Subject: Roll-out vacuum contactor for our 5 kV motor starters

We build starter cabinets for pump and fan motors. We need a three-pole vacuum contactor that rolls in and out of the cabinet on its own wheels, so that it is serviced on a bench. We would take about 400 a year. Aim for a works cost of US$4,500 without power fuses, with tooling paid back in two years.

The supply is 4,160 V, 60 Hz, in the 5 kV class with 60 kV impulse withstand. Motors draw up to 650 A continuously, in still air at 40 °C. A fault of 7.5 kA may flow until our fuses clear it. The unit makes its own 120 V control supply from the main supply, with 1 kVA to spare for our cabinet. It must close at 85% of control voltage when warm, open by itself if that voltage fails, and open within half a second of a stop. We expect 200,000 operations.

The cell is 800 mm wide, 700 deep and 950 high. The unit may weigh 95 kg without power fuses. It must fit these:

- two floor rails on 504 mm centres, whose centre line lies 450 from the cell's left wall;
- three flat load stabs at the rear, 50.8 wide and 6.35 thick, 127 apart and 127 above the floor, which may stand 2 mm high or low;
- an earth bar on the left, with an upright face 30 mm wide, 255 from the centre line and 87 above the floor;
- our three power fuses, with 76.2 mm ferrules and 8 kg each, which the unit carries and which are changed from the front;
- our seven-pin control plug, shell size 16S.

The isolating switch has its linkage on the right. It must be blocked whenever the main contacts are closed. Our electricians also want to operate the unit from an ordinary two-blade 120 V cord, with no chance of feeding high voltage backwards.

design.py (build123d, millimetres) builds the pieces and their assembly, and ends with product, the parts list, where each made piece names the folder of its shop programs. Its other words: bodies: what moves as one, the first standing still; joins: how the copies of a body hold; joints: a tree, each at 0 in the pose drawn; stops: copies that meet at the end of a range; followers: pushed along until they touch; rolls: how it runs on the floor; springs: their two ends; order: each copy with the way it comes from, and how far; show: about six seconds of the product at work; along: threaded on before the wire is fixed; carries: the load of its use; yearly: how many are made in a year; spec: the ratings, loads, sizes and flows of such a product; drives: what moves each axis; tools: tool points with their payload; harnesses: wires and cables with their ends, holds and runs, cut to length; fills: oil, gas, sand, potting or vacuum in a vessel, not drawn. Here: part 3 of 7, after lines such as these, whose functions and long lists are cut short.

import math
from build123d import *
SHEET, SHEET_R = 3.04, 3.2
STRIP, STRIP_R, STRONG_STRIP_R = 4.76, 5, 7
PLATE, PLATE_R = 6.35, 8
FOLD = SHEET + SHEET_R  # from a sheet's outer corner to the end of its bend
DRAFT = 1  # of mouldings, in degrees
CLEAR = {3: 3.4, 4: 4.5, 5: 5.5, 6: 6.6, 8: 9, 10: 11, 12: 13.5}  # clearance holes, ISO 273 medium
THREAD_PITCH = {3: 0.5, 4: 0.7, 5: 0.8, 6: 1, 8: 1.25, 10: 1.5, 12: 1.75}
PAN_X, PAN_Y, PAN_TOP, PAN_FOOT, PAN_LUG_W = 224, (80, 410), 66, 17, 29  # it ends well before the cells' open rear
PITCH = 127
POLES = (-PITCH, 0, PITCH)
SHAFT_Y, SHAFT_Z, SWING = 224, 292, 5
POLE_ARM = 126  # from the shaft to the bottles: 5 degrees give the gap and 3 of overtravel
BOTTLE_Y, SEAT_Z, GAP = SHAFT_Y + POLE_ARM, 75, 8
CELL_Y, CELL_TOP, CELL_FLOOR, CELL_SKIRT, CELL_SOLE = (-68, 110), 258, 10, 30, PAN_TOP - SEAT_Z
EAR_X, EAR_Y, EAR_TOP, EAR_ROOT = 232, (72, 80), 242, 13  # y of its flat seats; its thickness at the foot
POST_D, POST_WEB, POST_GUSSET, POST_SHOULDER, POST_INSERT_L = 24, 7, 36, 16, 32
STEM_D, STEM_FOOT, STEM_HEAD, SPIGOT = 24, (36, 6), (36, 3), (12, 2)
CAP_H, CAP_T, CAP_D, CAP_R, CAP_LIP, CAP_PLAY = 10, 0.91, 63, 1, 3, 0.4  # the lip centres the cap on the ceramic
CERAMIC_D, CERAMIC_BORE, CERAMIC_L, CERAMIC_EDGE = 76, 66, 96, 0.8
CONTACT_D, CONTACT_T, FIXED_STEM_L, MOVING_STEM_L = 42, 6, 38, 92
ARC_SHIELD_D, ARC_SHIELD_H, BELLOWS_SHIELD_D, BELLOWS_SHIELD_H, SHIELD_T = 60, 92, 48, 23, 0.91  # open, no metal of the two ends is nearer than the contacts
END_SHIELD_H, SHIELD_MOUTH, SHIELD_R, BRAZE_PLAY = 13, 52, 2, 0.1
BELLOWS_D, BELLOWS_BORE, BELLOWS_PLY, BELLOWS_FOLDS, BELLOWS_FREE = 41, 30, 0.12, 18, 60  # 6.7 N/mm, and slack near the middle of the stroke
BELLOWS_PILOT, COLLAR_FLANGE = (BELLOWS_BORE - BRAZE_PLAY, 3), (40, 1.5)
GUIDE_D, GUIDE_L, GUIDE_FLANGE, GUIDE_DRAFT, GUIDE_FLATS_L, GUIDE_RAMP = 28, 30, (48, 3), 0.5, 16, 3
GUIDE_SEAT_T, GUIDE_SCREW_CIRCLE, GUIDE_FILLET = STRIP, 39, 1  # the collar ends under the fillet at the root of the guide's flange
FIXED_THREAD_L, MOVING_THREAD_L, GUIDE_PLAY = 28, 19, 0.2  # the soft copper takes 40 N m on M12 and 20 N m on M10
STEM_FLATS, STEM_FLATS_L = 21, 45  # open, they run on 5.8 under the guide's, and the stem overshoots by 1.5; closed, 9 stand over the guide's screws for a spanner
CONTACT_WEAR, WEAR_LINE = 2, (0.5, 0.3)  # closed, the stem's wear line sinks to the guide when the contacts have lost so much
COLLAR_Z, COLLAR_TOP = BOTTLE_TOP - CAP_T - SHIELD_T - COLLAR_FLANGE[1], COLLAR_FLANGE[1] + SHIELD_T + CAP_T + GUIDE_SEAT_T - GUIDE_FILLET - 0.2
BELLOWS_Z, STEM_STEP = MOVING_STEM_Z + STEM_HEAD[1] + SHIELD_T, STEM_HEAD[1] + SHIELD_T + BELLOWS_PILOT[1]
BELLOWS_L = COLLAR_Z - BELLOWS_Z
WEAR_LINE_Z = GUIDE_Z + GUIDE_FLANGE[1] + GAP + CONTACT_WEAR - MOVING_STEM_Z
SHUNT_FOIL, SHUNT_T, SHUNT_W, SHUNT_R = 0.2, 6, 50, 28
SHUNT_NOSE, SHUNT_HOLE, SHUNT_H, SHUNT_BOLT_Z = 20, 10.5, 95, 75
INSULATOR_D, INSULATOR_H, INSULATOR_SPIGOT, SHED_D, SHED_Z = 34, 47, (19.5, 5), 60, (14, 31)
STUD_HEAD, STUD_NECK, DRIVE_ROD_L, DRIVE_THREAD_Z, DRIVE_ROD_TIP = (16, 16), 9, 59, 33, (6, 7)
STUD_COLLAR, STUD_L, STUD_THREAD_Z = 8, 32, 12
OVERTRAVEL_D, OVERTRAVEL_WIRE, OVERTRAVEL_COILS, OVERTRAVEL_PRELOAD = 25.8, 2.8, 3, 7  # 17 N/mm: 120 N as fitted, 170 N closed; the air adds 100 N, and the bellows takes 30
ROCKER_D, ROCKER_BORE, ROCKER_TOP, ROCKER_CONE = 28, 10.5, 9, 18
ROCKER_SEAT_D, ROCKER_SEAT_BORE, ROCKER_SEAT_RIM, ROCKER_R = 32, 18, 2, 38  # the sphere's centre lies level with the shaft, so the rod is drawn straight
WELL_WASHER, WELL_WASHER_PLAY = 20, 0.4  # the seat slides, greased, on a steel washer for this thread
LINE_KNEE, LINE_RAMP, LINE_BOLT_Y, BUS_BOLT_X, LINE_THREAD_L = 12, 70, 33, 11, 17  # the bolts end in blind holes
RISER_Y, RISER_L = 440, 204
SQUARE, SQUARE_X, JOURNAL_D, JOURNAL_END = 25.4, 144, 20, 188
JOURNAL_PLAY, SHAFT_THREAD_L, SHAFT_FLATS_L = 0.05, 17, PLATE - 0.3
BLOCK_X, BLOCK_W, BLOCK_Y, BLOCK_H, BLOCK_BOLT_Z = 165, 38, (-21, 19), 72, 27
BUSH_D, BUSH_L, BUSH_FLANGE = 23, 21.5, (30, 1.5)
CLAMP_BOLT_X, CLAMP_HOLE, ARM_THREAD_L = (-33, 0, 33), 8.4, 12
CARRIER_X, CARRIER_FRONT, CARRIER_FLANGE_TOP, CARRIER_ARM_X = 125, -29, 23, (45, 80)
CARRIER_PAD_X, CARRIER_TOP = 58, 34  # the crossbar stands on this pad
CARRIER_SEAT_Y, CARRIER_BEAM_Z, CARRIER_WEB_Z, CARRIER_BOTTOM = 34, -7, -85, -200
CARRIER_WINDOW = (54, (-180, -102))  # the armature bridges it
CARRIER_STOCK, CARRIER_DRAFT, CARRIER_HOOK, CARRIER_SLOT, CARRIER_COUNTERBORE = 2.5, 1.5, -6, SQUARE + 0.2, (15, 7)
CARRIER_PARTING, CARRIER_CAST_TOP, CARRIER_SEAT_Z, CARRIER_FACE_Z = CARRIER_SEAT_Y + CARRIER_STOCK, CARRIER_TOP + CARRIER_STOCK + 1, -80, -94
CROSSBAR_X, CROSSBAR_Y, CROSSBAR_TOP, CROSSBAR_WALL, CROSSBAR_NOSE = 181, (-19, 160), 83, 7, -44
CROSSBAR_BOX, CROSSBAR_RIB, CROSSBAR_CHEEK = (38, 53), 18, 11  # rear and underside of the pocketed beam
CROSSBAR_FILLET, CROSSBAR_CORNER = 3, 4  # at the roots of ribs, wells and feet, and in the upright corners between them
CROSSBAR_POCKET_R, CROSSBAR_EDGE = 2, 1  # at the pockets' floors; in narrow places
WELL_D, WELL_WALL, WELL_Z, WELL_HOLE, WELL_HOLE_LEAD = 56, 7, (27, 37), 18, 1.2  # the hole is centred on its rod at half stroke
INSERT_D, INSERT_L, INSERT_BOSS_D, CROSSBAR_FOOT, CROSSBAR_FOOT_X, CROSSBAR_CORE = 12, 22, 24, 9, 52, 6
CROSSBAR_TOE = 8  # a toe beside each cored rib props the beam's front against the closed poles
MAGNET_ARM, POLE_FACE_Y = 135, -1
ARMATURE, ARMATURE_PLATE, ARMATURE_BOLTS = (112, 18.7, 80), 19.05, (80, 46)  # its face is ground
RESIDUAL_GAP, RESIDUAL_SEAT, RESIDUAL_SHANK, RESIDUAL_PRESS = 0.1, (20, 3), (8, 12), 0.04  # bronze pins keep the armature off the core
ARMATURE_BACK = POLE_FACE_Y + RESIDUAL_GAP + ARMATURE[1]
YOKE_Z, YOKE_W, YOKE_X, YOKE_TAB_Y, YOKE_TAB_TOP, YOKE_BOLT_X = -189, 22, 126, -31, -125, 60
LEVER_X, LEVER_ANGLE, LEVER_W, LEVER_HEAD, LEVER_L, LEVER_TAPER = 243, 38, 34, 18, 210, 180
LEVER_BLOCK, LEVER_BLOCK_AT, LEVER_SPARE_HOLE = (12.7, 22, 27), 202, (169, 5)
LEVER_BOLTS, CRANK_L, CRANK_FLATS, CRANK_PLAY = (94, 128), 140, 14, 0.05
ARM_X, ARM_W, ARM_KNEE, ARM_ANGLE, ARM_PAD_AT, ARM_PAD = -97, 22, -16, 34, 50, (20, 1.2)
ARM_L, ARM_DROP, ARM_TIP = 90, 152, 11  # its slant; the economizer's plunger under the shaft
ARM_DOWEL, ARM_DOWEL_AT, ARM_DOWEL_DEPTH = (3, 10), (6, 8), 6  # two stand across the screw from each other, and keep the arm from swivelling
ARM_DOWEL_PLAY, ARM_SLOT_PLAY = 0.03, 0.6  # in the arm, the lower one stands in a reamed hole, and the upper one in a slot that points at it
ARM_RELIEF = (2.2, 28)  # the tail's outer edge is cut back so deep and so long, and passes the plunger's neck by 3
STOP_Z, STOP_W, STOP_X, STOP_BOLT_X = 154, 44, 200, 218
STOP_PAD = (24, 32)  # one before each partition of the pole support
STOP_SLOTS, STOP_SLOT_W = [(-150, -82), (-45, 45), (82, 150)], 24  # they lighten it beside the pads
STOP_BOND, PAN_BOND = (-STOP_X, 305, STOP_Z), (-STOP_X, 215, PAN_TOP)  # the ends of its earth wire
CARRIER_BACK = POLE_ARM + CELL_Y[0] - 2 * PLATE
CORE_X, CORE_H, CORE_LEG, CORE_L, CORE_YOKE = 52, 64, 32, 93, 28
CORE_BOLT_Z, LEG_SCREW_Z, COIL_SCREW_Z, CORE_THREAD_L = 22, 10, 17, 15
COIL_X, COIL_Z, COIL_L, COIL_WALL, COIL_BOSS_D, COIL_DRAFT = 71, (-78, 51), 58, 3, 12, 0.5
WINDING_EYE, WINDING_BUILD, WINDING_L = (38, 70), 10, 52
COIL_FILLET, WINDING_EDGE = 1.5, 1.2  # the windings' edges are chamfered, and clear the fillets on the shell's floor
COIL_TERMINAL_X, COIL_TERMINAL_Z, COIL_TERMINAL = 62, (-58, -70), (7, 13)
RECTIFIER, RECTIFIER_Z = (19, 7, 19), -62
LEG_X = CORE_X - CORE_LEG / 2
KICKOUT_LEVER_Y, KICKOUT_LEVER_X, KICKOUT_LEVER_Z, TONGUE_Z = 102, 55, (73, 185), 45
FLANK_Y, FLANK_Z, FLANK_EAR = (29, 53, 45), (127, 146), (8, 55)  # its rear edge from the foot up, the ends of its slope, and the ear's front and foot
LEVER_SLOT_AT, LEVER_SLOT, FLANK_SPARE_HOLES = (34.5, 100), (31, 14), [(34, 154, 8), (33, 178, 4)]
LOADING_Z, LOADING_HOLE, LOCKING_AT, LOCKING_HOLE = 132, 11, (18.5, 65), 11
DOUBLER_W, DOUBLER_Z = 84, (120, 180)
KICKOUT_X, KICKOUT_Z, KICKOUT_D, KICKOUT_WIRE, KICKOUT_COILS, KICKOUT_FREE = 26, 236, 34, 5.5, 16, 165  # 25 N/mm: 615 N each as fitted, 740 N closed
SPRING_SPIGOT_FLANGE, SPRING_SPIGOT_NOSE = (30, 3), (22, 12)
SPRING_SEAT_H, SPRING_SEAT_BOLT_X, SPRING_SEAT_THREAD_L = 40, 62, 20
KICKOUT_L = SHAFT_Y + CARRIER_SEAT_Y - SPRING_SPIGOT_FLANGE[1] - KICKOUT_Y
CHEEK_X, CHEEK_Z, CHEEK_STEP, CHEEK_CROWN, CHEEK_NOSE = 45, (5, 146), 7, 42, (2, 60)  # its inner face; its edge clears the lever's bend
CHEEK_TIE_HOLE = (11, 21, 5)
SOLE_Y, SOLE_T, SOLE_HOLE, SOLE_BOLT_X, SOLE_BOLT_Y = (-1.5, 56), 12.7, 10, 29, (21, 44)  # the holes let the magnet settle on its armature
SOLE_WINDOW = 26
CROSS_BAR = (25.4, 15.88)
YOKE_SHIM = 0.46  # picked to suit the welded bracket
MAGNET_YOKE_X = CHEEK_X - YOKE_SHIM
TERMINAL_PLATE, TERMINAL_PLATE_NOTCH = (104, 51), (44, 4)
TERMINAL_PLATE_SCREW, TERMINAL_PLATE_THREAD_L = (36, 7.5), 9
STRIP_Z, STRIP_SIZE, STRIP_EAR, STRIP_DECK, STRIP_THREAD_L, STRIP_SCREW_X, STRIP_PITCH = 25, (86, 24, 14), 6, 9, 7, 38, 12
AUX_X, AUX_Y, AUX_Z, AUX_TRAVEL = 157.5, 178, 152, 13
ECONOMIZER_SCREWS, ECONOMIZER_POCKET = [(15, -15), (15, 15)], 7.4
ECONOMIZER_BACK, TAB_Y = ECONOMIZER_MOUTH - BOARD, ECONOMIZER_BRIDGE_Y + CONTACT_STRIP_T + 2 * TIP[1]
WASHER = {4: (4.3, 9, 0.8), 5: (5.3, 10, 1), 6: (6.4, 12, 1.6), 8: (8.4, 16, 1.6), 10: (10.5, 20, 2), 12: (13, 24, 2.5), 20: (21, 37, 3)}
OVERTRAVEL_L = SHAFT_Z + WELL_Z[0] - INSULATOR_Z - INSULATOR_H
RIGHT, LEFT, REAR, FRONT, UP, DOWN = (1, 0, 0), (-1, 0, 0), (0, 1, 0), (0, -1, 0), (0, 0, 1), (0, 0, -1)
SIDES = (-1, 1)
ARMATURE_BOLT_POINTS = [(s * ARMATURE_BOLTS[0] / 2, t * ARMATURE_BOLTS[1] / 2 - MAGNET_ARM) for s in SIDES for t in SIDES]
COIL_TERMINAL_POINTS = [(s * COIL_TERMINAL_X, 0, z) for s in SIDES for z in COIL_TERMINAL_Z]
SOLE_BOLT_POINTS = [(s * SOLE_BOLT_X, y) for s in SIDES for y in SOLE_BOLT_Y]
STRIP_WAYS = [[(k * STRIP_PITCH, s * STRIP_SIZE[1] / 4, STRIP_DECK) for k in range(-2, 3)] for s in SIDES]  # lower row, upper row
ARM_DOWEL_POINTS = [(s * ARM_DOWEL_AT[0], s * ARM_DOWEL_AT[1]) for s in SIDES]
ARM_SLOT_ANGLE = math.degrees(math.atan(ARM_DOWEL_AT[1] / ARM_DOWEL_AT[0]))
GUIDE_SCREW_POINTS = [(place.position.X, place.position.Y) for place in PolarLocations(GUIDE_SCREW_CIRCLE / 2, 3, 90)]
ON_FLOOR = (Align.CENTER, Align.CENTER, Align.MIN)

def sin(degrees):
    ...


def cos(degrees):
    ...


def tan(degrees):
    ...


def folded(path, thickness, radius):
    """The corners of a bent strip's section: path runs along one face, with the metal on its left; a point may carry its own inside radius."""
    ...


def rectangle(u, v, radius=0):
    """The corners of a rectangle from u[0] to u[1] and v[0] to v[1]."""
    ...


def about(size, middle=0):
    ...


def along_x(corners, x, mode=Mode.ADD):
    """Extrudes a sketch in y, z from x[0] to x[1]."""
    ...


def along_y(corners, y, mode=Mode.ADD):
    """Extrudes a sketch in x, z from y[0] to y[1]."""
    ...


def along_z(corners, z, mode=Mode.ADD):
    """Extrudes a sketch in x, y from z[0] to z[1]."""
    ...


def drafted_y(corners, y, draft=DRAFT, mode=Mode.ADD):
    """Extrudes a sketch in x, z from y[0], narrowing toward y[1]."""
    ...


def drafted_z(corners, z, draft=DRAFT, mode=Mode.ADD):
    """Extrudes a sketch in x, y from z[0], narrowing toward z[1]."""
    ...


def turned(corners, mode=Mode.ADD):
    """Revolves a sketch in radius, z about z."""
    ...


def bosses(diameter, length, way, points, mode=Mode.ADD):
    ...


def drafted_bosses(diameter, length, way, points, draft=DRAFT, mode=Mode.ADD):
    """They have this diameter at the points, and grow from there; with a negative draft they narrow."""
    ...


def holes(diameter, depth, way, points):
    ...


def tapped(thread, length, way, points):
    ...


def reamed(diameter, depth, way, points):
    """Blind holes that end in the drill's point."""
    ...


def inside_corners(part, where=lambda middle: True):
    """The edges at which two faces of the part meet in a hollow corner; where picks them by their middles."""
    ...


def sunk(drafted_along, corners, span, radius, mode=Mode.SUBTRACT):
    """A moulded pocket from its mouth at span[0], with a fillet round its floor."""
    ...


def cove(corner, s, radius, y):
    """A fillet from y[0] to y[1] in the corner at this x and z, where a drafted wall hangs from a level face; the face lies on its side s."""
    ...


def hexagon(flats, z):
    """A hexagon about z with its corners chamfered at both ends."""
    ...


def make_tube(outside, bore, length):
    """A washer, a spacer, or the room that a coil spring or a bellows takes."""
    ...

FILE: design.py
def make_bellows():
    return make_tube(BELLOWS_D, BELLOWS_BORE, BELLOWS_L)


def make_overtravel_spring():
    return make_tube(OVERTRAVEL_D, OVERTRAVEL_D - 2 * OVERTRAVEL_WIRE, OVERTRAVEL_L)


def make_fixed_stem():
    with BuildPart() as stem:
        turned([(0, 0), (STEM_FOOT[0] / 2, 0, 1), (STEM_FOOT[0] / 2, STEM_FOOT[1]), (STEM_D / 2, STEM_FOOT[1]), (STEM_D / 2, FIXED_STEM_L),
                (SPIGOT[0] / 2, FIXED_STEM_L), (SPIGOT[0] / 2, FIXED_STEM_L + SPIGOT[1]), (0, FIXED_STEM_L + SPIGOT[1])])
        tapped(12, FIXED_THREAD_L, UP, [(0, 0, 0)])
    return stem.part


def make_moving_stem():
    """From the back of its contact; the step on its head centres shield and bellows."""
    pilot = BELLOWS_PILOT[0] / 2
    with BuildPart() as stem:
        turned([(0, -SPIGOT[1]), (SPIGOT[0] / 2, -SPIGOT[1]), (SPIGOT[0] / 2, 0), (STEM_HEAD[0] / 2, 0), (STEM_HEAD[0] / 2, STEM_HEAD[1]),
                (pilot, STEM_HEAD[1]), (pilot, STEM_STEP), (STEM_D / 2, STEM_STEP), (STEM_D / 2, MOVING_STEM_L, 0.5), (0, MOVING_STEM_L)])
        turned(rectangle((STEM_D / 2 - WEAR_LINE[1], STEM_D), about(WEAR_LINE[0], WEAR_LINE_Z)), Mode.SUBTRACT)
        for s in SIDES:
            along_z(rectangle(sorted((s * STEM_FLATS / 2, s * STEM_D)), about(STEM_D)), (MOVING_STEM_L - STEM_FLATS_L, MOVING_STEM_L), Mode.SUBTRACT)
        tapped(10, MOVING_THREAD_L, DOWN, [(0, 0, MOVING_STEM_L)])
    return stem.part


def make_contact():
    """Its back lies at z = 0."""
    seat = (SPIGOT[0] + BRAZE_PLAY) / 2
    with BuildPart() as contact:
        turned([(0, SPIGOT[1] + 0.1), (seat, SPIGOT[1] + 0.1), (seat, 0), (CONTACT_D / 2, 0, 1.5), (CONTACT_D / 2, CONTACT_T, 3), (0, CONTACT_T)])
    return contact.part


def cap_section(hole):
    """Radius and z along an end cap's outer face."""
    lip = (CERAMIC_D + CAP_PLAY) / 2 + CAP_T
    return [(hole / 2, 0), (CAP_D / 2, 0), (CAP_D / 2, CAP_H - CAP_T), (lip, CAP_H - CAP_T), (lip, CAP_H + CAP_LIP)]


def end_cap(hole):
    """A thin flanged cup that shrinks as the ceramic does, brazed to its metallised end."""
    with BuildPart() as cap:
        turned(folded(cap_section(hole), CAP_T, CAP_R))
    return cap.part


def make_fixed_cap():
    return end_cap(STEM_D + BRAZE_PLAY)


def make_bellows_cap():
    return end_cap(BELLOWS_BORE)


def make_bellows_collar():
    """Centres bellows, arc shield, cap and guide seat on each other, and takes the guide; the bellows ends on its flange at z = 0."""
    bore, (pilot, length), (flange, lip) = (GUIDE_D + BRAZE_PLAY) / 2, BELLOWS_PILOT, COLLAR_FLANGE
    with BuildPart() as collar:
        turned(rectangle((bore, pilot / 2), (-length, COLLAR_TOP)))
        turned(rectangle((bore, flange / 2), (0, lip)))
    return collar.part


def make_ceramic():
    with BuildPart() as ceramic:
        turned(rectangle((CERAMIC_BORE / 2, CERAMIC_D / 2), (0, CERAMIC_L)))
        chamfer(ceramic.edges().filter_by(GeomType.CIRCLE), CERAMIC_EDGE)
    return ceramic.part


def shield_section(hole, diameter, height, mouth=None):
    """Radius and z along a shield's outer face; its rim may be rolled in to a mouth, so that no cut edge faces the bottle's other end."""
    return [(hole / 2, 0), (diameter / 2, 0), (diameter / 2, height)] + ([(mouth / 2, height)] if mouth else [])


ARC_SHIELD = shield_section(BELLOWS_BORE, ARC_SHIELD_D, ARC_SHIELD_H, SHIELD_MOUTH)
BELLOWS_SHIELD = shield_section(BELLOWS_BORE, BELLOWS_SHIELD_D, BELLOWS_SHIELD_H)
END_SHIELD = shield_section(STEM_D + BRAZE_PLAY, ARC_SHIELD_D, END_SHIELD_H, SHIELD_MOUTH)


def shield(section):
    """A thin cup about a stem."""
    with BuildPart() as cup:
        turned(folded(section, SHIELD_T, SHIELD_R))
    return cup.part


def make_arc_shield():
    """Hangs from the bellows' end, at the potential of all that moves inside it, and reaches down past the contacts."""
    return shield(ARC_SHIELD)


def make_bellows_shield():
    return shield(BELLOWS_SHIELD)


def make_end_shield():
    """Keeps metal vapour and the field off the lower braze of the ceramic."""
    return shield(END_SHIELD)


def make_guide_seat():
    """Brazed on the bellows cap, outside the vacuum, it takes the guide's screws."""
    with BuildPart() as seat:
        turned(rectangle((BELLOWS_BORE / 2, GUIDE_FLANGE[0] / 2), (0, GUIDE_SEAT_T)))
        holes(3, GUIDE_SEAT_T, UP, [(*at, 0) for at in GUIDE_SCREW_POINTS])
    return seat.part


def make_stem_guide():
    """Its flange is screwed to the seat at z = 0."""
    bore, flat, taper = (STEM_D + GUIDE_PLAY) / 2, (STEM_FLATS + GUIDE_PLAY) / 2, GUIDE_L * tan(GUIDE_DRAFT)
    with BuildPart() as guide:
        turned([(bore + taper, -GUIDE_L), (GUIDE_D / 2 - taper, -GUIDE_L, 0.5), (GUIDE_D / 2, 0, GUIDE_FILLET), (GUIDE_FLANGE[0] / 2, 0), (GUIDE_FLANGE[0] / 2, GUIDE_FLANGE[1], 1.2),
                (0, GUIDE_FLANGE[1]), (0, GUIDE_RAMP - GUIDE_FLATS_L), (flat, GUIDE_RAMP - GUIDE_FLATS_L), (bore + taper * GUIDE_FLATS_L / GUIDE_L, -GUIDE_FLATS_L)])
        with BuildSketch() as way:
            Circle(bore)
            Rectangle(2 * flat, GUIDE_D, mode=Mode.INTERSECT)
        extrude(amount=GUIDE_FLANGE[1], mode=Mode.SUBTRACT)
        extrude(-way.face(), amount=GUIDE_FLATS_L, taper=-GUIDE_DRAFT, mode=Mode.SUBTRACT)
        drafted_bosses(CLEAR[3], GUIDE_FLANGE[1], UP, [(*at, 0) for at in GUIDE_SCREW_POINTS], mode=Mode.SUBTRACT)
    return guide.part


def make_shunt():
    """Thirty copper foils 0.2 thick, press-welded at both ends, drawn as one strip about the stem's end."""
    riser = RISER_Y - BOTTLE_Y
    with BuildPart() as shunt:
        along_x(folded([(-SHUNT_NOSE, 0), (riser, 0), (riser, SHUNT_H)], SHUNT_T, SHUNT_R), about(SHUNT_W))
        holes(SHUNT_HOLE, SHUNT_T, UP, [(0, 0, 0)])
        holes(CLEAR[8], SHUNT_T, FRONT, [(s * BUS_BOLT_X, riser, SHUNT_BOLT_Z) for s in SIDES])
    return shunt.part


def make_stem_stud():
    """Its head and neck are cast into the insulator below z = 0; the collar takes the spanner and clamps the shunt."""
    with BuildPart() as stud:
        turned([(0, 0), (5, 0), (5, STUD_L - 1), (4, STUD_L), (0, STUD_L)])
        add(hexagon(STUD_HEAD[0], (-STUD_HEAD[1], STUD_COLLAR)))
        turned(rectangle((5, STUD_HEAD[0]), (-STUD_NECK, 0)), Mode.SUBTRACT)
    return stud.part


def make_drive_rod():
    """An M10 rod whose hexagon head is cast into the insulator below z = 0; it is held by the flats on its tip while a box spanner sets its nut."""
    flats, tip = DRIVE_ROD_TIP[0], DRIVE_ROD_L + DRIVE_ROD_TIP[1]
    with BuildPart() as rod:
        turned([(0, -STUD_NECK), (5, -STUD_NECK), (5, DRIVE_ROD_L - 1), (4, DRIVE_ROD_L), (4, tip), (0, tip)])
        add(hexagon(STUD_HEAD[0], (-STUD_HEAD[1], -STUD_NECK)))
        for s in SIDES:
            along_z(rectangle(sorted((s * flats / 2, s * flats)), about(2 * flats)), (DRIVE_ROD_L, tip), Mode.SUBTRACT)
    return rod.part


def make_drive_insulator():
    """The spigot on its top centres the overtravel spring."""
    core, spigot, top = INSULATOR_D / 2, INSULATOR_SPIGOT[0] / 2, INSULATOR_H + INSULATOR_SPIGOT[1]
    sheds = [corner for z in SHED_Z for corner in ((core, z - 4, 2), (SHED_D / 2, z - 2, 1.5), (SHED_D / 2, z + 2, 1.5), (core, z + 4, 2))]
    with BuildPart() as insulator:
        turned([(0, 0), (core, 0, 1), *sheds, (core, INSULATOR_H, 1), (spigot, INSULATOR_H), (spigot, top, 1.5), (0, top)])
        add(Rot(180, 0, 0) * make_stem_stud(), mode=Mode.SUBTRACT)
        add(Pos(0, 0, INSULATOR_H) * make_drive_rod(), mode=Mode.SUBTRACT)
    return insulator.part


def rocker_face(radius):
    """Radius and z of a point on the rocker seat's spherical face."""
    return radius, ROCKER_SEAT_RIM + math.sqrt(ROCKER_R ** 2 - radius ** 2) - math.sqrt(ROCKER_R ** 2 - ROCKER_SEAT_D ** 2 / 4)


def rocker_cone(radius):
    """Radius and z of a point on the hollow cone that rests on that face."""
    ring, z = rocker_face(ROCKER_R * sin(ROCKER_CONE))
    return radius, z + (ring - radius) * tan(ROCKER_CONE)


def make_rocker_seat():
    """It lies loose on the crossbar's steel washer at z = 0, and finds its place under the rod."""
    bore, rim = ROCKER_SEAT_BORE / 2, ROCKER_SEAT_D / 2
    with BuildPart() as seat:
        with BuildSketch(Plane.XZ):
            with BuildLine():
                ThreePointArc(rocker_face(bore), rocker_face((bore + rim) / 2), rocker_face(rim))
                Polyline(rocker_face(rim), (rim, 0), (bore, 0), rocker_face(bore))
            make_face()
        revolve(axis=Axis.Z)
    return seat.part


def make_rocker_washer():
    """It lies under the rod's nut, and on the rocker seat, whose sole is at z = 0."""
    bore, rim = ROCKER_BORE / 2, ROCKER_D / 2
    with BuildPart() as washer:
        turned([rocker_cone(bore), rocker_cone(rim - 0.5), (rim, rocker_cone(rim - 0.5)[1]), (rim, ROCKER_TOP), (bore, ROCKER_TOP)])
    return washer.part


# ---------------------------------------------------------------- shaft, crossbar and armature

CLOSED = Rot(SWING, 0, 0)  # what stands square to the magnet when it is closed
LEVER = Plane(origin=(LEVER_X, 0, 0), x_dir=(0, sin(LEVER_ANGLE), -cos(LEVER_ANGLE)), z_dir=RIGHT).location
ARM = Pos(ARM_X, -SQUARE / 2, ARM_KNEE) * Rot(-ARM_ANGLE, 0, 0)  # the economizer arm runs down z from its knee; its back lies at y = 0
SHAFT = Pos(0, SHAFT_Y, SHAFT_Z)
ECONOMIZER_AT = SHAFT * Pos(ARM_X - ARM_W / 2, -SQUARE / 2 - ARM_L * sin(ARM_ANGLE), -ARM_DROP)
ECONOMIZER_SCREW_POINTS = [(ECONOMIZER_AT * Pos(ECONOMIZER_BACK - SHEET, *at)).position for at in ECONOMIZER_SCREWS]


def make_shaft():
    journal, end = JOURNAL_D - JOURNAL_PLAY, LEVER_X + SHAFT_FLATS_L
    with BuildPart() as shaft:
        along_x(rectangle(about(SQUARE), about(SQUARE)), (-SQUARE_X, SQUARE_X))
        bosses(journal, JOURNAL_END + end, RIGHT, [(-JOURNAL_END, 0, 0)])
        chamfer([shaft.edges().sort_by(Axis.X)[k] for k in (0, -1)], 0.5)
        for s in SIDES:
            along_x(rectangle(about(SQUARE), sorted((s * CRANK_FLATS / 2, s * SQUARE))), (LEVER_X, end), Mode.SUBTRACT)
        tapped(6, SHAFT_THREAD_L, LEFT, [(end, 0, 0)])
        tapped(6, ARM_THREAD_L, REAR, [(s * ARM_X, -SQUARE / 2, 0) for s in SIDES])
        reamed(ARM_DOWEL[0], ARM_DOWEL_DEPTH, REAR, [(ARM_X + x, -SQUARE / 2, z) for x, z in ARM_DOWEL_POINTS])
        holes(CLAMP_HOLE, SQUARE, UP, [(x, 0, -SQUARE / 2) for x in CLAMP_BOLT_X])
    return shaft.part

def make_bearing_block():
    with BuildPart() as block:
        along_x(rectangle(BLOCK_Y, about(BLOCK_H), 1), about(BLOCK_W))
        holes(BUSH_D, BLOCK_W, RIGHT, [(-BLOCK_W / 2, 0, 0)])
        holes(CLEAR[8], BLOCK_Y[1] - BLOCK_Y[0], REAR, [(0, BLOCK_Y[0], s * BLOCK_BOLT_Z) for s in SIDES])
    return block.part


def make_shaft_bush():
    (flange, lip), bore = BUSH_FLANGE, JOURNAL_D / 2
    with BuildPart() as bush:
        turned([(bore, lip - BUSH_L), (BUSH_D / 2 - 0.7, lip - BUSH_L), (BUSH_D / 2, lip - BUSH_L + 1.2), (BUSH_D / 2, 0), (flange / 2, 0), (flange / 2, lip), (bore, lip)])
    return bush.part


def carrier_casting():
    """The armature carrier as cast, drafted both ways from its parting: a flanged beam, two arms that pass outside the kickout springs, and a web with a window."""
    parting, (inner, outer), seat, back = CARRIER_PARTING, CARRIER_ARM_X, SQUARE / 2 - CARRIER_STOCK, CARRIER_BACK + CARRIER_STOCK
    face, top, bottom = (ARMATURE_BACK - CARRIER_STOCK) / cos(SWING), CARRIER_CAST_TOP, CARRIER_BOTTOM - 1
    flank = [(outer, CARRIER_BOTTOM, 8), (outer, CARRIER_BEAM_Z, 5), (CARRIER_X, CARRIER_BEAM_Z, 4), (CARRIER_X, CARRIER_FLANGE_TOP, 4),
             (CARRIER_PAD_X, CARRIER_FLANGE_TOP, 3), (CARRIER_PAD_X, top, 3)]
    with BuildPart() as casting:
        for end in (CARRIER_FRONT, back):
            drafted_y(flank + [(-x, z, radius) for x, z, radius in flank[::-1]], (parting, end), CARRIER_DRAFT)
        for end in (CARRIER_FRONT, back):
            drafted_y(rectangle((-inner, inner), (CARRIER_WEB_Z, CARRIER_BEAM_Z), 5), (parting, end), -CARRIER_DRAFT, Mode.SUBTRACT)
            drafted_y(rectangle(about(CARRIER_WINDOW[0]), CARRIER_WINDOW[1], 10), (parting, end), -CARRIER_DRAFT, Mode.SUBTRACT)
        along_x([(parting, top), (CARRIER_FRONT, top), (CARRIER_FRONT, seat + 1, 2), (seat, seat - 0.5, 2.5), (seat, 0.5 - seat, 2.5), (CARRIER_HOOK, -seat - 0.2, 2),
                 (CARRIER_HOOK, -55, 10), (face - CARRIER_WEB_Z * tan(SWING), CARRIER_WEB_Z + 3, 6), (face - bottom * tan(SWING), bottom), (back, bottom),
                 (back, CARRIER_SEAT_Z + 2, 2), (parting, CARRIER_SEAT_Z + 4, 4)], about(2 * CARRIER_X), Mode.INTERSECT)
    return casting.part


def make_armature_carrier():
    """It is clamped on the square shaft, and milled where it meets shaft, crossbar, spring seat, armature and stop."""
    half, front, bottom, (counterbore, seat) = SQUARE / 2, CARRIER_FRONT - 1, CARRIER_BOTTOM - 1, CARRIER_COUNTERBORE
    normal = (0, cos(SWING), sin(SWING))
    with BuildPart() as carrier:
        add(carrier_casting())
        along_x([(front, CARRIER_TOP), (front, half), (half, half), (half, half - CARRIER_SLOT), (front, half - CARRIER_SLOT), (front, bottom), (CARRIER_BACK, bottom),
                 (CARRIER_BACK, CARRIER_SEAT_Z), (CARRIER_SEAT_Y, CARRIER_SEAT_Z), (CARRIER_SEAT_Y, CARRIER_TOP)], about(2 * CARRIER_X + 2), Mode.INTERSECT)
        with Locations(CLOSED * Pos(0, ARMATURE_BACK, CARRIER_FACE_Z)):
            Box(2 * CARRIER_X, 40, 130, align=(Align.CENTER, Align.MAX, Align.MAX), mode=Mode.SUBTRACT)
        holes(CLEAR[8], 30, normal, [(CLOSED * Pos(x, ARMATURE_BACK, z)).position for x, z in ARMATURE_BOLT_POINTS])
        holes(counterbore, 30, normal, [(CLOSED * Pos(x, ARMATURE_BACK + seat, z)).position for x, z in ARMATURE_BOLT_POINTS])
        holes(6, 20, normal, [(CLOSED * Pos(s * YOKE_BOLT_X, ARMATURE_BACK, YOKE_Z)).position for s in SIDES])
        tapped(8, SPRING_SEAT_THREAD_L, FRONT, [(s * SPRING_SEAT_BOLT_X, CARRIER_SEAT_Y, KICKOUT_Z - SHAFT_Z) for s in SIDES])
        holes(CLEAR[8], CARRIER_TOP - half, UP, [(x, 0, half) for x in CLAMP_BOLT_X])
    return carrier.part


def make_armature():
    """About the middle of its face."""
    with BuildPart() as armature:
        along_y(rectangle(about(ARMATURE[0]), about(ARMATURE[2]), 3), (0, ARMATURE[1]))
        holes(8, ARMATURE[1], REAR, [(x, 0, z + MAGNET_ARM) for x, z in ARMATURE_BOLT_POINTS])
        for diameter, depth in (RESIDUAL_SEAT, (RESIDUAL_SHANK[0], ARMATURE[1])):
            holes(diameter, depth, REAR, [(s * LEG_X, 0, 0) for s in SIDES])
    return armature.part


def residual_pin_profile():
    """Radius and z from the pin's tip to the rim of its head, which seats at z = 0."""
    shank, length, head = (RESIDUAL_SHANK[0] + RESIDUAL_PRESS) / 2, RESIDUAL_SHANK[1], RESIDUAL_SEAT[0] / 2 - 0.5
    return [(shank - 0.4, -length), (shank, 1.2 - length), (shank, 0), (head, 0), (head, RESIDUAL_SEAT[1] + RESIDUAL_GAP)]


def make_residual_pin():
    """Its head stands proud of the armature and lands on the core."""
    profile = residual_pin_profile()
    with BuildPart() as pin:
        turned([(0, profile[0][1]), *profile, (0, profile[-1][1])])
    return pin.part


CROSSBAR_TAPER = (CROSSBAR_TOP - CROSSBAR_BOX[1]) * tan(DRAFT)


def crossbar_rib(x, belly):
    """A rib from the nose to the deck's rear edge; belly: y and z of the corners that hang under the beam."""
    rear, (box_rear, box_bottom) = CROSSBAR_Y[1], CROSSBAR_BOX
    with BuildPart() as rib:
        drafted_z(rectangle(x, (CROSSBAR_NOSE, rear), 2), (CROSSBAR_TOP, CARRIER_TOP))
        along_x([(CROSSBAR_NOSE, CROSSBAR_TOP), (rear, CROSSBAR_TOP), (rear, box_bottom + 9), (box_rear, box_bottom), *belly, (CROSSBAR_NOSE, box_bottom + 4)], x, Mode.INTERSECT)
    return rib.part


def crossbar_pockets():
    """x and z of the mouths of the three pockets in the beam's front."""
    cheek, beside = CROSSBAR_X - CROSSBAR_CHEEK - 1, CROSSBAR_RIB / 2 + 1
    return [rectangle(x, (CROSSBAR_BOX[1] + CROSSBAR_WALL - 1, CROSSBAR_TOP - CROSSBAR_WALL + 1), 3)
            for x in ((-cheek, -PITCH / 2 - beside), (beside - PITCH / 2, PITCH / 2 - beside), (PITCH / 2 + beside, cheek))]


def crossbar_wells(mode=Mode.ADD):
    """The rooms in the wells, for the drive rods' nuts and the steel washers under them; a cone leads each washer in, and a round groove relieves the corner of its seat."""
    (_, washer, deep), mouth, r = WASHER[WELL_WASHER], WELL_D / 2 - WELL_WALL, CROSSBAR_EDGE
    seat, floor, cone = (washer + WELL_WASHER_PLAY) / 2, WELL_Z[1] - deep, WELL_Z[1] + WELL_WALL
    with BuildPart() as room:
        turned([(0, floor), (seat - 3.5 * r, floor), (seat - 1.5 * r, floor - r, r), (seat - (deep + r) * tan(DRAFT), floor - r, r), (seat, WELL_Z[1]),
                (mouth - (CROSSBAR_TOP - cone) * tan(DRAFT), cone), (mouth, CROSSBAR_TOP), (0, CROSSBAR_TOP)])
    with Locations(*[(x, POLE_ARM) for x in POLES]):
        add(room.part, mode=mode)


def well_boss(pole, mode=Mode.ADD):
    """The outside of a well, under the deck."""
    deep = CROSSBAR_TOP - CROSSBAR_WALL - WELL_Z[0]
    with Locations((pole, POLE_ARM, WELL_Z[0])):
        Cone(WELL_D / 2 - deep * tan(DRAFT), WELL_D / 2, deep, rotation=(0, 0, -90), align=ON_FLOOR, mode=mode)


def crossbar_bay(x, pole):
    """The room under the deck between two ribs, open behind, round a well and its web."""
    (box_rear, box_bottom), deck = CROSSBAR_BOX, CROSSBAR_TOP - CROSSBAR_WALL
    with BuildPart() as bay:
        drafted_z(rectangle(x, (box_rear - CROSSBAR_TAPER, CROSSBAR_Y[1] + 20)), (box_bottom, deck))
        drafted_z(rectangle(about(CROSSBAR_WALL, pole), (0, POLE_ARM)), (deck, box_bottom), mode=Mode.SUBTRACT)
        well_boss(pole, Mode.SUBTRACT)
        fillet(bay.edges().filter_by_position(Axis.Z, box_bottom + 1, deck - 1).filter_by_position(Axis.Y, 0, POLE_ARM - 1), CROSSBAR_CORNER)
        fillet(bay.faces().sort_by(Axis.Z)[-1].edges().filter_by_position(Axis.Y, 0, CROSSBAR_Y[1]), CROSSBAR_FILLET)
    return bay.part


def crossbar_feet():
    """Three ribbed bosses for the inserts, tied by a heel, and two toes, under the floor of the beam."""
    front, (box_rear, box_bottom) = CROSSBAR_Y[0], CROSSBAR_BOX
    under, floor = (box_bottom + 1, CARRIER_TOP), (box_bottom + 1, box_bottom)
    with BuildPart() as feet:
        drafted_z(rectangle(about(2 * CROSSBAR_FOOT_X), (CARRIER_SEAT_Y - CROSSBAR_FOOT, CARRIER_SEAT_Y)), under)
        for places, toe in ((CLAMP_BOLT_X, front + 1), (about(2 * CROSSBAR_FOOT_X), INSERT_BOSS_D / 2)):
            for x in places:
                drafted_z(rectangle(about(CROSSBAR_FOOT, x), (toe, CARRIER_SEAT_Y), 2), under)
        drafted_bosses(INSERT_BOSS_D, under[0] - CARRIER_TOP, UP, [(x, 0, CARRIER_TOP) for x in CLAMP_BOLT_X])
        fillet(inside_corners(feet.part), CROSSBAR_CORNER)
        along_z(rectangle(about(PITCH), about(PITCH)), floor[::-1])
        for x in about(2 * CROSSBAR_FOOT_X):
            drafted_z(rectangle(about(CROSSBAR_FOOT, x), (front + 1, front + 1 + CROSSBAR_TOE), 2), under)
        fillet(inside_corners(feet.part), CROSSBAR_FILLET)
        drafted_z(rectangle(about(PITCH), (front, box_rear)), (CROSSBAR_TOP, CARRIER_TOP), mode=Mode.INTERSECT)
    return feet.part


def make_crossbar():
    """The insulating rocker: a pocketed beam on ribbed feet, and a deck with a well for each drive rod. It is drafted down from its top face."""
    (front, rear), (box_rear, box_bottom), top = CROSSBAR_Y, CROSSBAR_BOX, CROSSBAR_TOP
    deck, cheek, (inner, outer) = top - CROSSBAR_WALL, CROSSBAR_X - CROSSBAR_CHEEK + CROSSBAR_TAPER, about(CROSSBAR_RIB - 2 * CROSSBAR_TAPER, PITCH / 2)
    with BuildPart() as crossbar:
        add(crossbar_rib(about(2 * CROSSBAR_X - CROSSBAR_CHEEK), [(front - 8, box_bottom)]))
        drafted_z(rectangle(about(2 * CROSSBAR_X), (front, rear + 1)), (top, box_bottom), mode=Mode.INTERSECT)
        for s in SIDES:
            add(crossbar_rib(about(CROSSBAR_RIB, s * PITCH / 2), [(front - 8, box_bottom)]))
            add(crossbar_rib(sorted((s * (CROSSBAR_X - CROSSBAR_CHEEK), s * CROSSBAR_X)), [(box_rear - 6, box_bottom - 10, 6), (front - 14, box_bottom - 10, 10)]))
        fillet(inside_corners(crossbar.part, lambda middle: middle.Y < 0), CROSSBAR_EDGE)
        for pole, x in zip(POLES, ((-cheek, -outer), (-inner, inner), (outer, cheek))):
            drafted_z(rectangle(about(WELL_D / 2, pole), (box_rear - 3, POLE_ARM)), (deck, box_bottom))
            well_boss(pole)
            add(crossbar_bay(x, pole), mode=Mode.SUBTRACT)
        add(crossbar_feet())
        for s in SIDES:
            cove((s * cheek, box_bottom), -s, CROSSBAR_FILLET, (front + 1, box_rear - CROSSBAR_FILLET))
        for x in about(PITCH):  # the beam runs on through each cored rib in two walls, and carries the outer poles
            for y in ((CROSSBAR_NOSE + CROSSBAR_WALL, front), (front + CROSSBAR_WALL, box_rear - CROSSBAR_WALL), (box_rear, rear - CROSSBAR_WALL)):
                sunk(drafted_z, rectangle(about(CROSSBAR_CORE, x), y, 2.5), (box_bottom, deck), CROSSBAR_POCKET_R)
        for mouth in crossbar_pockets():
            sunk(drafted_y, mouth, (front, box_rear - CROSSBAR_WALL), CROSSBAR_POCKET_R)
        crossbar_wells(Mode.SUBTRACT)
        drafted_bosses(WELL_HOLE, WELL_Z[1] - WELL_Z[0], DOWN, [(x, POLE_ARM - WELL_HOLE_LEAD, WELL_Z[1]) for x in POLES], mode=Mode.SUBTRACT)
        holes(INSERT_D, INSERT_L, UP, [(x, 0, CARRIER_TOP) for x in CLAMP_BOLT_X])
    return crossbar.part


def insert_thread(length, thread):
    """How deep a blind insert is tapped."""
    return length - 2 - 4 * THREAD_PITCH[thread]


def make_insert(diameter, length, thread):
    """A blind insert, knurled outside and open at z = 0."""
    with BuildPart() as insert:
        Cylinder(diameter / 2, length, align=ON_FLOOR)
        tapped(thread, insert_thread(length, thread), UP, [(0, 0, 0)])
    return insert.part


def make_crossbar_insert():
    return make_insert(INSERT_D, INSERT_L, 8)


def make_post_insert():
    return make_insert(INSERT_D, POST_INSERT_L, 8)


def make_spring_seat():
    with BuildPart() as seat:
        along_y(rectangle(about(2 * CARRIER_ARM_X[1]), about(SPRING_SEAT_H), 3), (0, PLATE))
        holes(CLEAR[8], PLATE, REAR, [(s * SPRING_SEAT_BOLT_X, 0, 0) for s in SIDES])
        holes(CLEAR[6], PLATE, REAR, [(s * KICKOUT_X, 0, 0) for s in SIDES])
    return seat.part


def make_spring_spigot():
    """It is bolted to a plate that lies under z = 0."""
    (flange, lip), (nose, length) = SPRING_SPIGOT_FLANGE, SPRING_SPIGOT_NOSE
    with BuildPart() as spigot:
        turned([(0, 0), (flange / 2, 0), (flange / 2, lip), (nose / 2, lip), (nose / 2, lip + length - 3), (nose / 2 - 2, lip + length), (0, lip + length)])
        holes(6, lip + length, UP, [(0, 0, 0)])
    return spigot.part


def make_interlock_yoke():
    """Reaches round the magnet to both auxiliary interlocks; about the middle of its back."""
    tab, end = YOKE_TAB_Y + SHEET - ARMATURE_BACK, AUX_X + 15
    with BuildPart() as yoke:
        along_z(folded([(end, tab), (YOKE_X, tab), (YOKE_X, 0), (-YOKE_X, 0), (-YOKE_X, tab), (-end, tab)], SHEET, SHEET_R), about(YOKE_W))
        for s in SIDES:
            x = about(30, s * AUX_X)
            along_y([(x[0], 0), (x[1], 0), (x[1], YOKE_TAB_TOP - YOKE_Z, 6), (x[0], YOKE_TAB_TOP - YOKE_Z, 6)], (tab - SHEET, tab))
        holes(CLEAR[6], SHEET, FRONT, [(s * YOKE_BOLT_X, 0, 0) for s in SIDES])
    return yoke.part


def make_economizer_arm():
    """About its screw in the shaft's front face."""
    tail, tip, (deep, long) = -ARM_L * sin(ARM_ANGLE), -ARM_DROP - ARM_TIP, ARM_RELIEF
    (lower, upper), bore = ARM_DOWEL_POINTS, ARM_DOWEL[0] + ARM_DOWEL_PLAY
    with BuildPart() as arm:
        along_x(folded([(tail, tip), (tail, ARM_KNEE - ARM_L * cos(ARM_ANGLE)), (0, ARM_KNEE), (0, SQUARE / 2)], STRIP, STRIP_R), about(ARM_W))
        along_y(rectangle((-ARM_W, deep - ARM_W / 2), about(2 * long, tip), 2), (tail - STRIP, tail), Mode.SUBTRACT)
        holes(CLEAR[6], STRIP, FRONT, [(0, 0, 0)])
        holes(bore, STRIP, FRONT, [(lower[0], 0, lower[1])])
        with BuildSketch(Plane.XZ):
            with Locations(upper):
                SlotOverall(bore + ARM_SLOT_PLAY, bore, rotation=ARM_SLOT_ANGLE)
        extrude(amount=STRIP, mode=Mode.SUBTRACT)
    return arm.part


def make_arm_pad():
    """A bright tile on the economizer arm, by which the shaft's position is seen."""
    length, thickness = ARM_PAD
    with BuildPart() as pad:
        along_y(rectangle(about(ARM_W), about(length), 1), (-thickness, 0))
    return pad.part


def make_side_crank():
    """Sits on the flats of the shaft's end."""
    with BuildPart() as crank:
        along_z([(-LEVER_HEAD, -LEVER_W / 2 - 1), (30, -LEVER_W / 2 - 1), (60, -12), (CRANK_L, -12, 6), (CRANK_L, 12, 6), (60, 12), (30, LEVER_W / 2 + 1), (-LEVER_HEAD, LEVER_W / 2 + 1)], (0, PLATE))
        with BuildSketch():
            Circle(JOURNAL_D / 2)
            Rectangle(JOURNAL_D + 1, CRANK_FLATS + CRANK_PLAY, rotation=90 - LEVER_ANGLE, mode=Mode.INTERSECT)
        extrude(amount=PLATE, mode=Mode.SUBTRACT)
        holes(CLEAR[8], PLATE, UP, [(LEVER_BOLTS[0], 0, 0)])
        holes(6, PLATE, UP, [(LEVER_BOLTS[1], 0, 0)])
    return crank.part


def make_side_lever():
    half = [(-LEVER_HEAD, LEVER_W / 2, 1), (LEVER_TAPER, LEVER_W / 2, 0), (LEVER_L, LEVER_BLOCK[1] / 2 + 1, 1)]
    with BuildPart() as lever:
        along_z([(x, s * y, radius) for s in SIDES for x, y, radius in half[::s]], (0, STRIP))
        for x, diameter in ((0, JOURNAL_D), (LEVER_BOLTS[0], CLEAR[8]), (LEVER_BOLTS[1], CLEAR[6]), LEVER_SPARE_HOLE):
            holes(diameter, STRIP, UP, [(x, 0, 0)])
    return lever.part


def make_lever_block():
    """Fillet-welded on the lever's end, it bars the isolating switch while the contacts are closed."""
    with BuildPart() as block:
        Box(*LEVER_BLOCK, align=ON_FLOOR)
    return block.part


def make_stop_bar():
    """Wraps the pole support, with its back at y = 0 on the front wall."""
    x, ear = STOP_X - PLATE, EAR_Y[0] - CELL_Y[0]
    with BuildPart() as bar:
        along_z(folded([(EAR_X, ear), (x, ear), (x, 0), (-x, 0), (-x, ear), (-EAR_X, ear)], PLATE, PLATE_R), about(STOP_W))
        for slot in STOP_SLOTS:
            along_y(rectangle(slot, about(STOP_SLOT_W), 6), (-PLATE, 0), Mode.SUBTRACT)
        holes(CLEAR[8], PLATE, FRONT, [(s * STOP_BOLT_X, ear, 0) for s in SIDES])
        holes(5, PLATE, RIGHT, [(-STOP_X, STOP_BOND[1] - BOTTLE_Y - CELL_Y[0], 0)])
    return bar.part


def make_stop_pad():
    """A rubber bumper; the pair takes the 2 J of the opening stroke."""
    with BuildPart() as pad:
        along_y(rectangle(about(STOP_PAD[0]), about(STOP_PAD[1])), (-PLATE, 0))
    return pad.part


# ---------------------------------------------------------------- magnet and kickout

def make_magnet_core():
    """One leg, about the middle of its pole face."""
    foot = CORE_YOKE - CORE_L
    with BuildPart() as core:
        along_y(rectangle(about(CORE_LEG), about(CORE_H)), (foot, 0))
        tapped(8, CORE_THREAD_L, REAR, [(0, foot, s * LEG_SCREW_Z) for s in SIDES])
    return core.part


def make_magnet_yoke():
    """Joins the legs, which stand on its face at y = 0."""
    with BuildPart() as yoke:
        along_x(rectangle((-CORE_YOKE, 0), about(CORE_H)), about(2 * MAGNET_YOKE_X))
        for s in SIDES:
            tapped(8, CORE_THREAD_L, (-s, 0, 0), [(s * MAGNET_YOKE_X, -CORE_YOKE / 2, t * CORE_BOLT_Z) for t in SIDES])
            holes(CLEAR[8], CORE_YOKE, FRONT, [(s * LEG_X, 0, t * LEG_SCREW_Z) for t in SIDES])
        tapped(5, CORE_THREAD_L, FRONT, [(0, 0, s * COIL_SCREW_Z) for s in SIDES])
    return yoke.part


def make_yoke_shim():
    """Is slid in between the yoke's end and a cheek, once the core is in its bracket."""
    with BuildPart() as shim:
        along_x(rectangle(about(CORE_YOKE - 4), about(CORE_H), 2), about(YOKE_SHIM))
        holes(CLEAR[8], YOKE_SHIM, RIGHT, [(-YOKE_SHIM / 2, 0, s * CORE_BOLT_Z) for s in SIDES])
    return shim.part


def coil_room():
    """The room in the coil shell, round its two bobbin tubes and its screw bosses."""
    with BuildPart() as room:
        drafted_y(rectangle(about(2 * (COIL_X - COIL_WALL)), (COIL_Z[0] + COIL_WALL, COIL_Z[1] - COIL_WALL), 3), (COIL_L, COIL_WALL), COIL_DRAFT)
        for s in SIDES:
            drafted_y(rectangle(about(WINDING_EYE[0], s * LEG_X), about(WINDING_EYE[1]), 3), (COIL_WALL, COIL_L), COIL_DRAFT, Mode.SUBTRACT)
        drafted_bosses(COIL_BOSS_D - 1, COIL_L, FRONT, [(0, COIL_L, s * COIL_SCREW_Z) for s in SIDES], COIL_DRAFT, Mode.SUBTRACT)
        fillet(room.faces().sort_by(Axis.Y)[0].edges(), COIL_FILLET)
    return room.part


def make_coil_shell():
    """A two-window shell whose floor lies on the core's yoke at y = 0."""
    with BuildPart() as shell:
        drafted_y(rectangle(about(2 * COIL_X), COIL_Z, 6), (COIL_L, 0), COIL_DRAFT)
        fillet(shell.faces().sort_by(Axis.Y)[0].edges(), COIL_WALL)
        add(coil_room(), mode=Mode.SUBTRACT)
        for s in SIDES:
            drafted_y(rectangle(about(CORE_LEG + 2, s * LEG_X), about(CORE_H + 2), 1.5), (0, COIL_L), COIL_DRAFT, Mode.SUBTRACT)
        drafted_bosses(CLEAR[5], COIL_L, FRONT, [(0, COIL_L, s * COIL_SCREW_Z) for s in SIDES], COIL_DRAFT, Mode.SUBTRACT)
        holes(*COIL_TERMINAL, REAR, COIL_TERMINAL_POINTS)
    return shell.part


def winding_outline(x, build):
    return rectangle(about(WINDING_EYE[0] + 2 * build, x), about(WINDING_EYE[1] + 2 * build), 3 + build)


def make_magnet_winding():
    """About its leg of the core."""
    with BuildPart() as winding:
        along_y(winding_outline(0, WINDING_BUILD), (0, WINDING_L))
        along_y(winding_outline(0, 0), (0, WINDING_L), Mode.SUBTRACT)
        chamfer(winding.faces().filter_by(Axis.Y).edges(), WINDING_EDGE)
    return winding.part


def make_coil_terminal():
    return make_insert(*COIL_TERMINAL, 4)


def make_rectifier():
    with BuildPart() as rectifier:
        Box(*RECTIFIER, align=(Align.CENTER, Align.MIN, Align.CENTER))
    return rectifier.part


def make_coil_potting():
    with BuildPart() as potting:
        add(coil_room())
        along_y(rectangle(about(2 * COIL_X), COIL_Z), (COIL_L - 1, COIL_L), Mode.SUBTRACT)
        for s in SIDES:
            along_y(winding_outline(s * LEG_X, WINDING_BUILD / 2), (COIL_WALL, COIL_WALL + WINDING_L), Mode.SUBTRACT)
            with Locations((s * LEG_X, COIL_WALL, 0)):
                add(make_magnet_winding(), mode=Mode.SUBTRACT)
        with Locations((0, COIL_WALL, RECTIFIER_Z)):
            add(make_rectifier(), mode=Mode.SUBTRACT)
        holes(*COIL_TERMINAL, REAR, COIL_TERMINAL_POINTS)
    return potting.part


def make_bracket_cheek():
    """The lever's tongue stands on its ledge and bears on its front edge; the foot of a leg of the core bears on its nose."""
    (bottom, top), (proud, nose), rear, middle = CHEEK_Z, CHEEK_NOSE, SOLE_Y[1], SHAFT_Z - MAGNET_ARM - PAN_TOP
    (low, high), ledge, step = about(nose, middle), TONGUE_Z - 0.5, KICKOUT_LEVER_Z[0] - 2
    with BuildPart() as cheek:
        along_x([(SOLE_Y[0], bottom), (rear - proud, bottom), (rear - proud, low - proud), (rear, low), (rear, high), (CHEEK_CROWN, top, 6), (CHEEK_STEP, top, 2),
                 (CHEEK_STEP, step), (SHEET, step - CHEEK_STEP), (SHEET, ledge), (SOLE_Y[0], ledge)], about(PLATE))
        holes(CLEAR[8], PLATE, RIGHT, [(-PLATE / 2, rear - CORE_YOKE / 2, middle + s * CORE_BOLT_Z) for s in SIDES])
        holes(5, PLATE, RIGHT, [(-PLATE / 2, *LOCKING_AT)])
        holes(CHEEK_TIE_HOLE[2], PLATE, RIGHT, [(-PLATE / 2, *CHEEK_TIE_HOLE[:2])])
    return cheek.part


def make_bracket_sole():
    with BuildPart() as sole:
        along_z(rectangle(about(2 * CHEEK_X), SOLE_Y), (0, SOLE_T))
        holes(SOLE_HOLE, SOLE_T, UP, [(*at, 0) for at in SOLE_BOLT_POINTS])
        holes(SOLE_WINDOW, SOLE_T, UP, [(0, sum(SOLE_Y) / 2, 0)])
        tapped(4, TERMINAL_PLATE_THREAD_L, REAR, [(s * TERMINAL_PLATE_SCREW[0], SOLE_Y[0], TERMINAL_PLATE_SCREW[1]) for s in SIDES])
    return sole.part


def make_bracket_bar():
    """The loading screw draws the kickout lever up against its front face at y = 0."""
    with BuildPart() as bar:
        along_x(rectangle((0, CROSS_BAR[0]), about(CROSS_BAR[1])), about(2 * CHEEK_X))
        holes(8, CROSS_BAR[0], REAR, [(0, 0, 0)])
    return bar.part


def make_kickout_lever():
    """A channel that rocks on its tongue: the loading screw draws it upright against the springs, and a screw's head in each ear locks it."""
    x, (foot, top), (near, far, crown), (ear, ear_foot) = KICKOUT_LEVER_X, KICKOUT_LEVER_Z, FLANK_Y, FLANK_EAR
    with BuildPart() as lever:
        along_z(folded([(-x, FOLD), (-x, 0), (x, 0), (x, FOLD)], SHEET, SHEET_R), KICKOUT_LEVER_Z)
        along_y(rectangle(about(2 * (x - FOLD)), (TONGUE_Z, foot)), (0, SHEET))
        for flank in ((-x, SHEET - x), (x - SHEET, x)):
            along_x([(FOLD, foot), (ear, foot), (ear, ear_foot, 2), (near, ear_foot, 5), (near, FLANK_Z[0], 5), (far, FLANK_Z[1], 5), (crown, top, 6), (FOLD, top)], flank)
        with BuildSketch(Plane.XZ):
            with Locations(*[(s * LEVER_SLOT_AT[0], LEVER_SLOT_AT[1]) for s in SIDES]):
                SlotOverall(*LEVER_SLOT, rotation=90)
        extrude(amount=-SHEET, mode=Mode.SUBTRACT)
        holes(LOADING_HOLE, SHEET, REAR, [(0, 0, LOADING_Z)])
        holes(CLEAR[6], SHEET, REAR, [(s * KICKOUT_X, 0, KICKOUT_Z - PAN_TOP) for s in SIDES])
        for y, z, diameter in ((*LOCKING_AT, LOCKING_HOLE), *FLANK_SPARE_HOLES):
            holes(diameter, 2 * x, RIGHT, [(-x, y, z)])
    return lever.part


def make_lever_doubler():
    """Welded behind the lever's web, it carries the springs' thrust to the loading screw."""
    with BuildPart() as doubler:
        along_y(rectangle(about(DOUBLER_W), DOUBLER_Z, 3), (0, PLATE))
        holes(LOADING_HOLE, PLATE, REAR, [(0, 0, LOADING_Z)])
        holes(CLEAR[6], PLATE, REAR, [(s * KICKOUT_X, 0, KICKOUT_Z - PAN_TOP) for s in SIDES])
    return doubler.part


def make_kickout_spring():
    return make_tube(KICKOUT_D, KICKOUT_D - 2 * KICKOUT_WIRE, KICKOUT_L)


# ---------------------------------------------------------------- control

def make_terminal_plate():
    """Stands before the lever's tongue; about the foot of its back."""
    (left, right), top, (notch, deep) = about(TERMINAL_PLATE[0]), TERMINAL_PLATE[1], TERMINAL_PLATE_NOTCH
    with BuildPart() as plate:
        along_y([(left, 0.5, 2), (right, 0.5, 2), (right, top, 2), (notch / 2, top), (notch / 2, top - deep, 1), (-notch / 2, top - deep, 1), (-notch / 2, top), (left, top, 2)], (-STRIP, 0))
        holes(4, STRIP, FRONT, [(s * STRIP_SCREW_X, 0, STRIP_Z) for s in SIDES])
        holes(CLEAR[4], STRIP, FRONT, [(s * TERMINAL_PLATE_SCREW[0], 0, TERMINAL_PLATE_SCREW[1]) for s in SIDES])
    return plate.part


def make_terminal_strip():
    """Five ways between barriers, with two screws each; its back lies at z = 0."""
    length, width, height = STRIP_SIZE
    with BuildPart() as strip:
        Box(length, width, STRIP_EAR, align=ON_FLOOR)
        with GridLocations(STRIP_PITCH, 0, 6, 1):
            Box(2, width, height, align=ON_FLOOR)
        Box(5 * STRIP_PITCH, width, STRIP_DECK, align=ON_FLOOR)
        holes(4, STRIP_THREAD_L, DOWN, sum(STRIP_WAYS, []))
        holes(CLEAR[4], height, UP, [(s * STRIP_SCREW_X, 0, 0) for s in SIDES])
    return strip.part
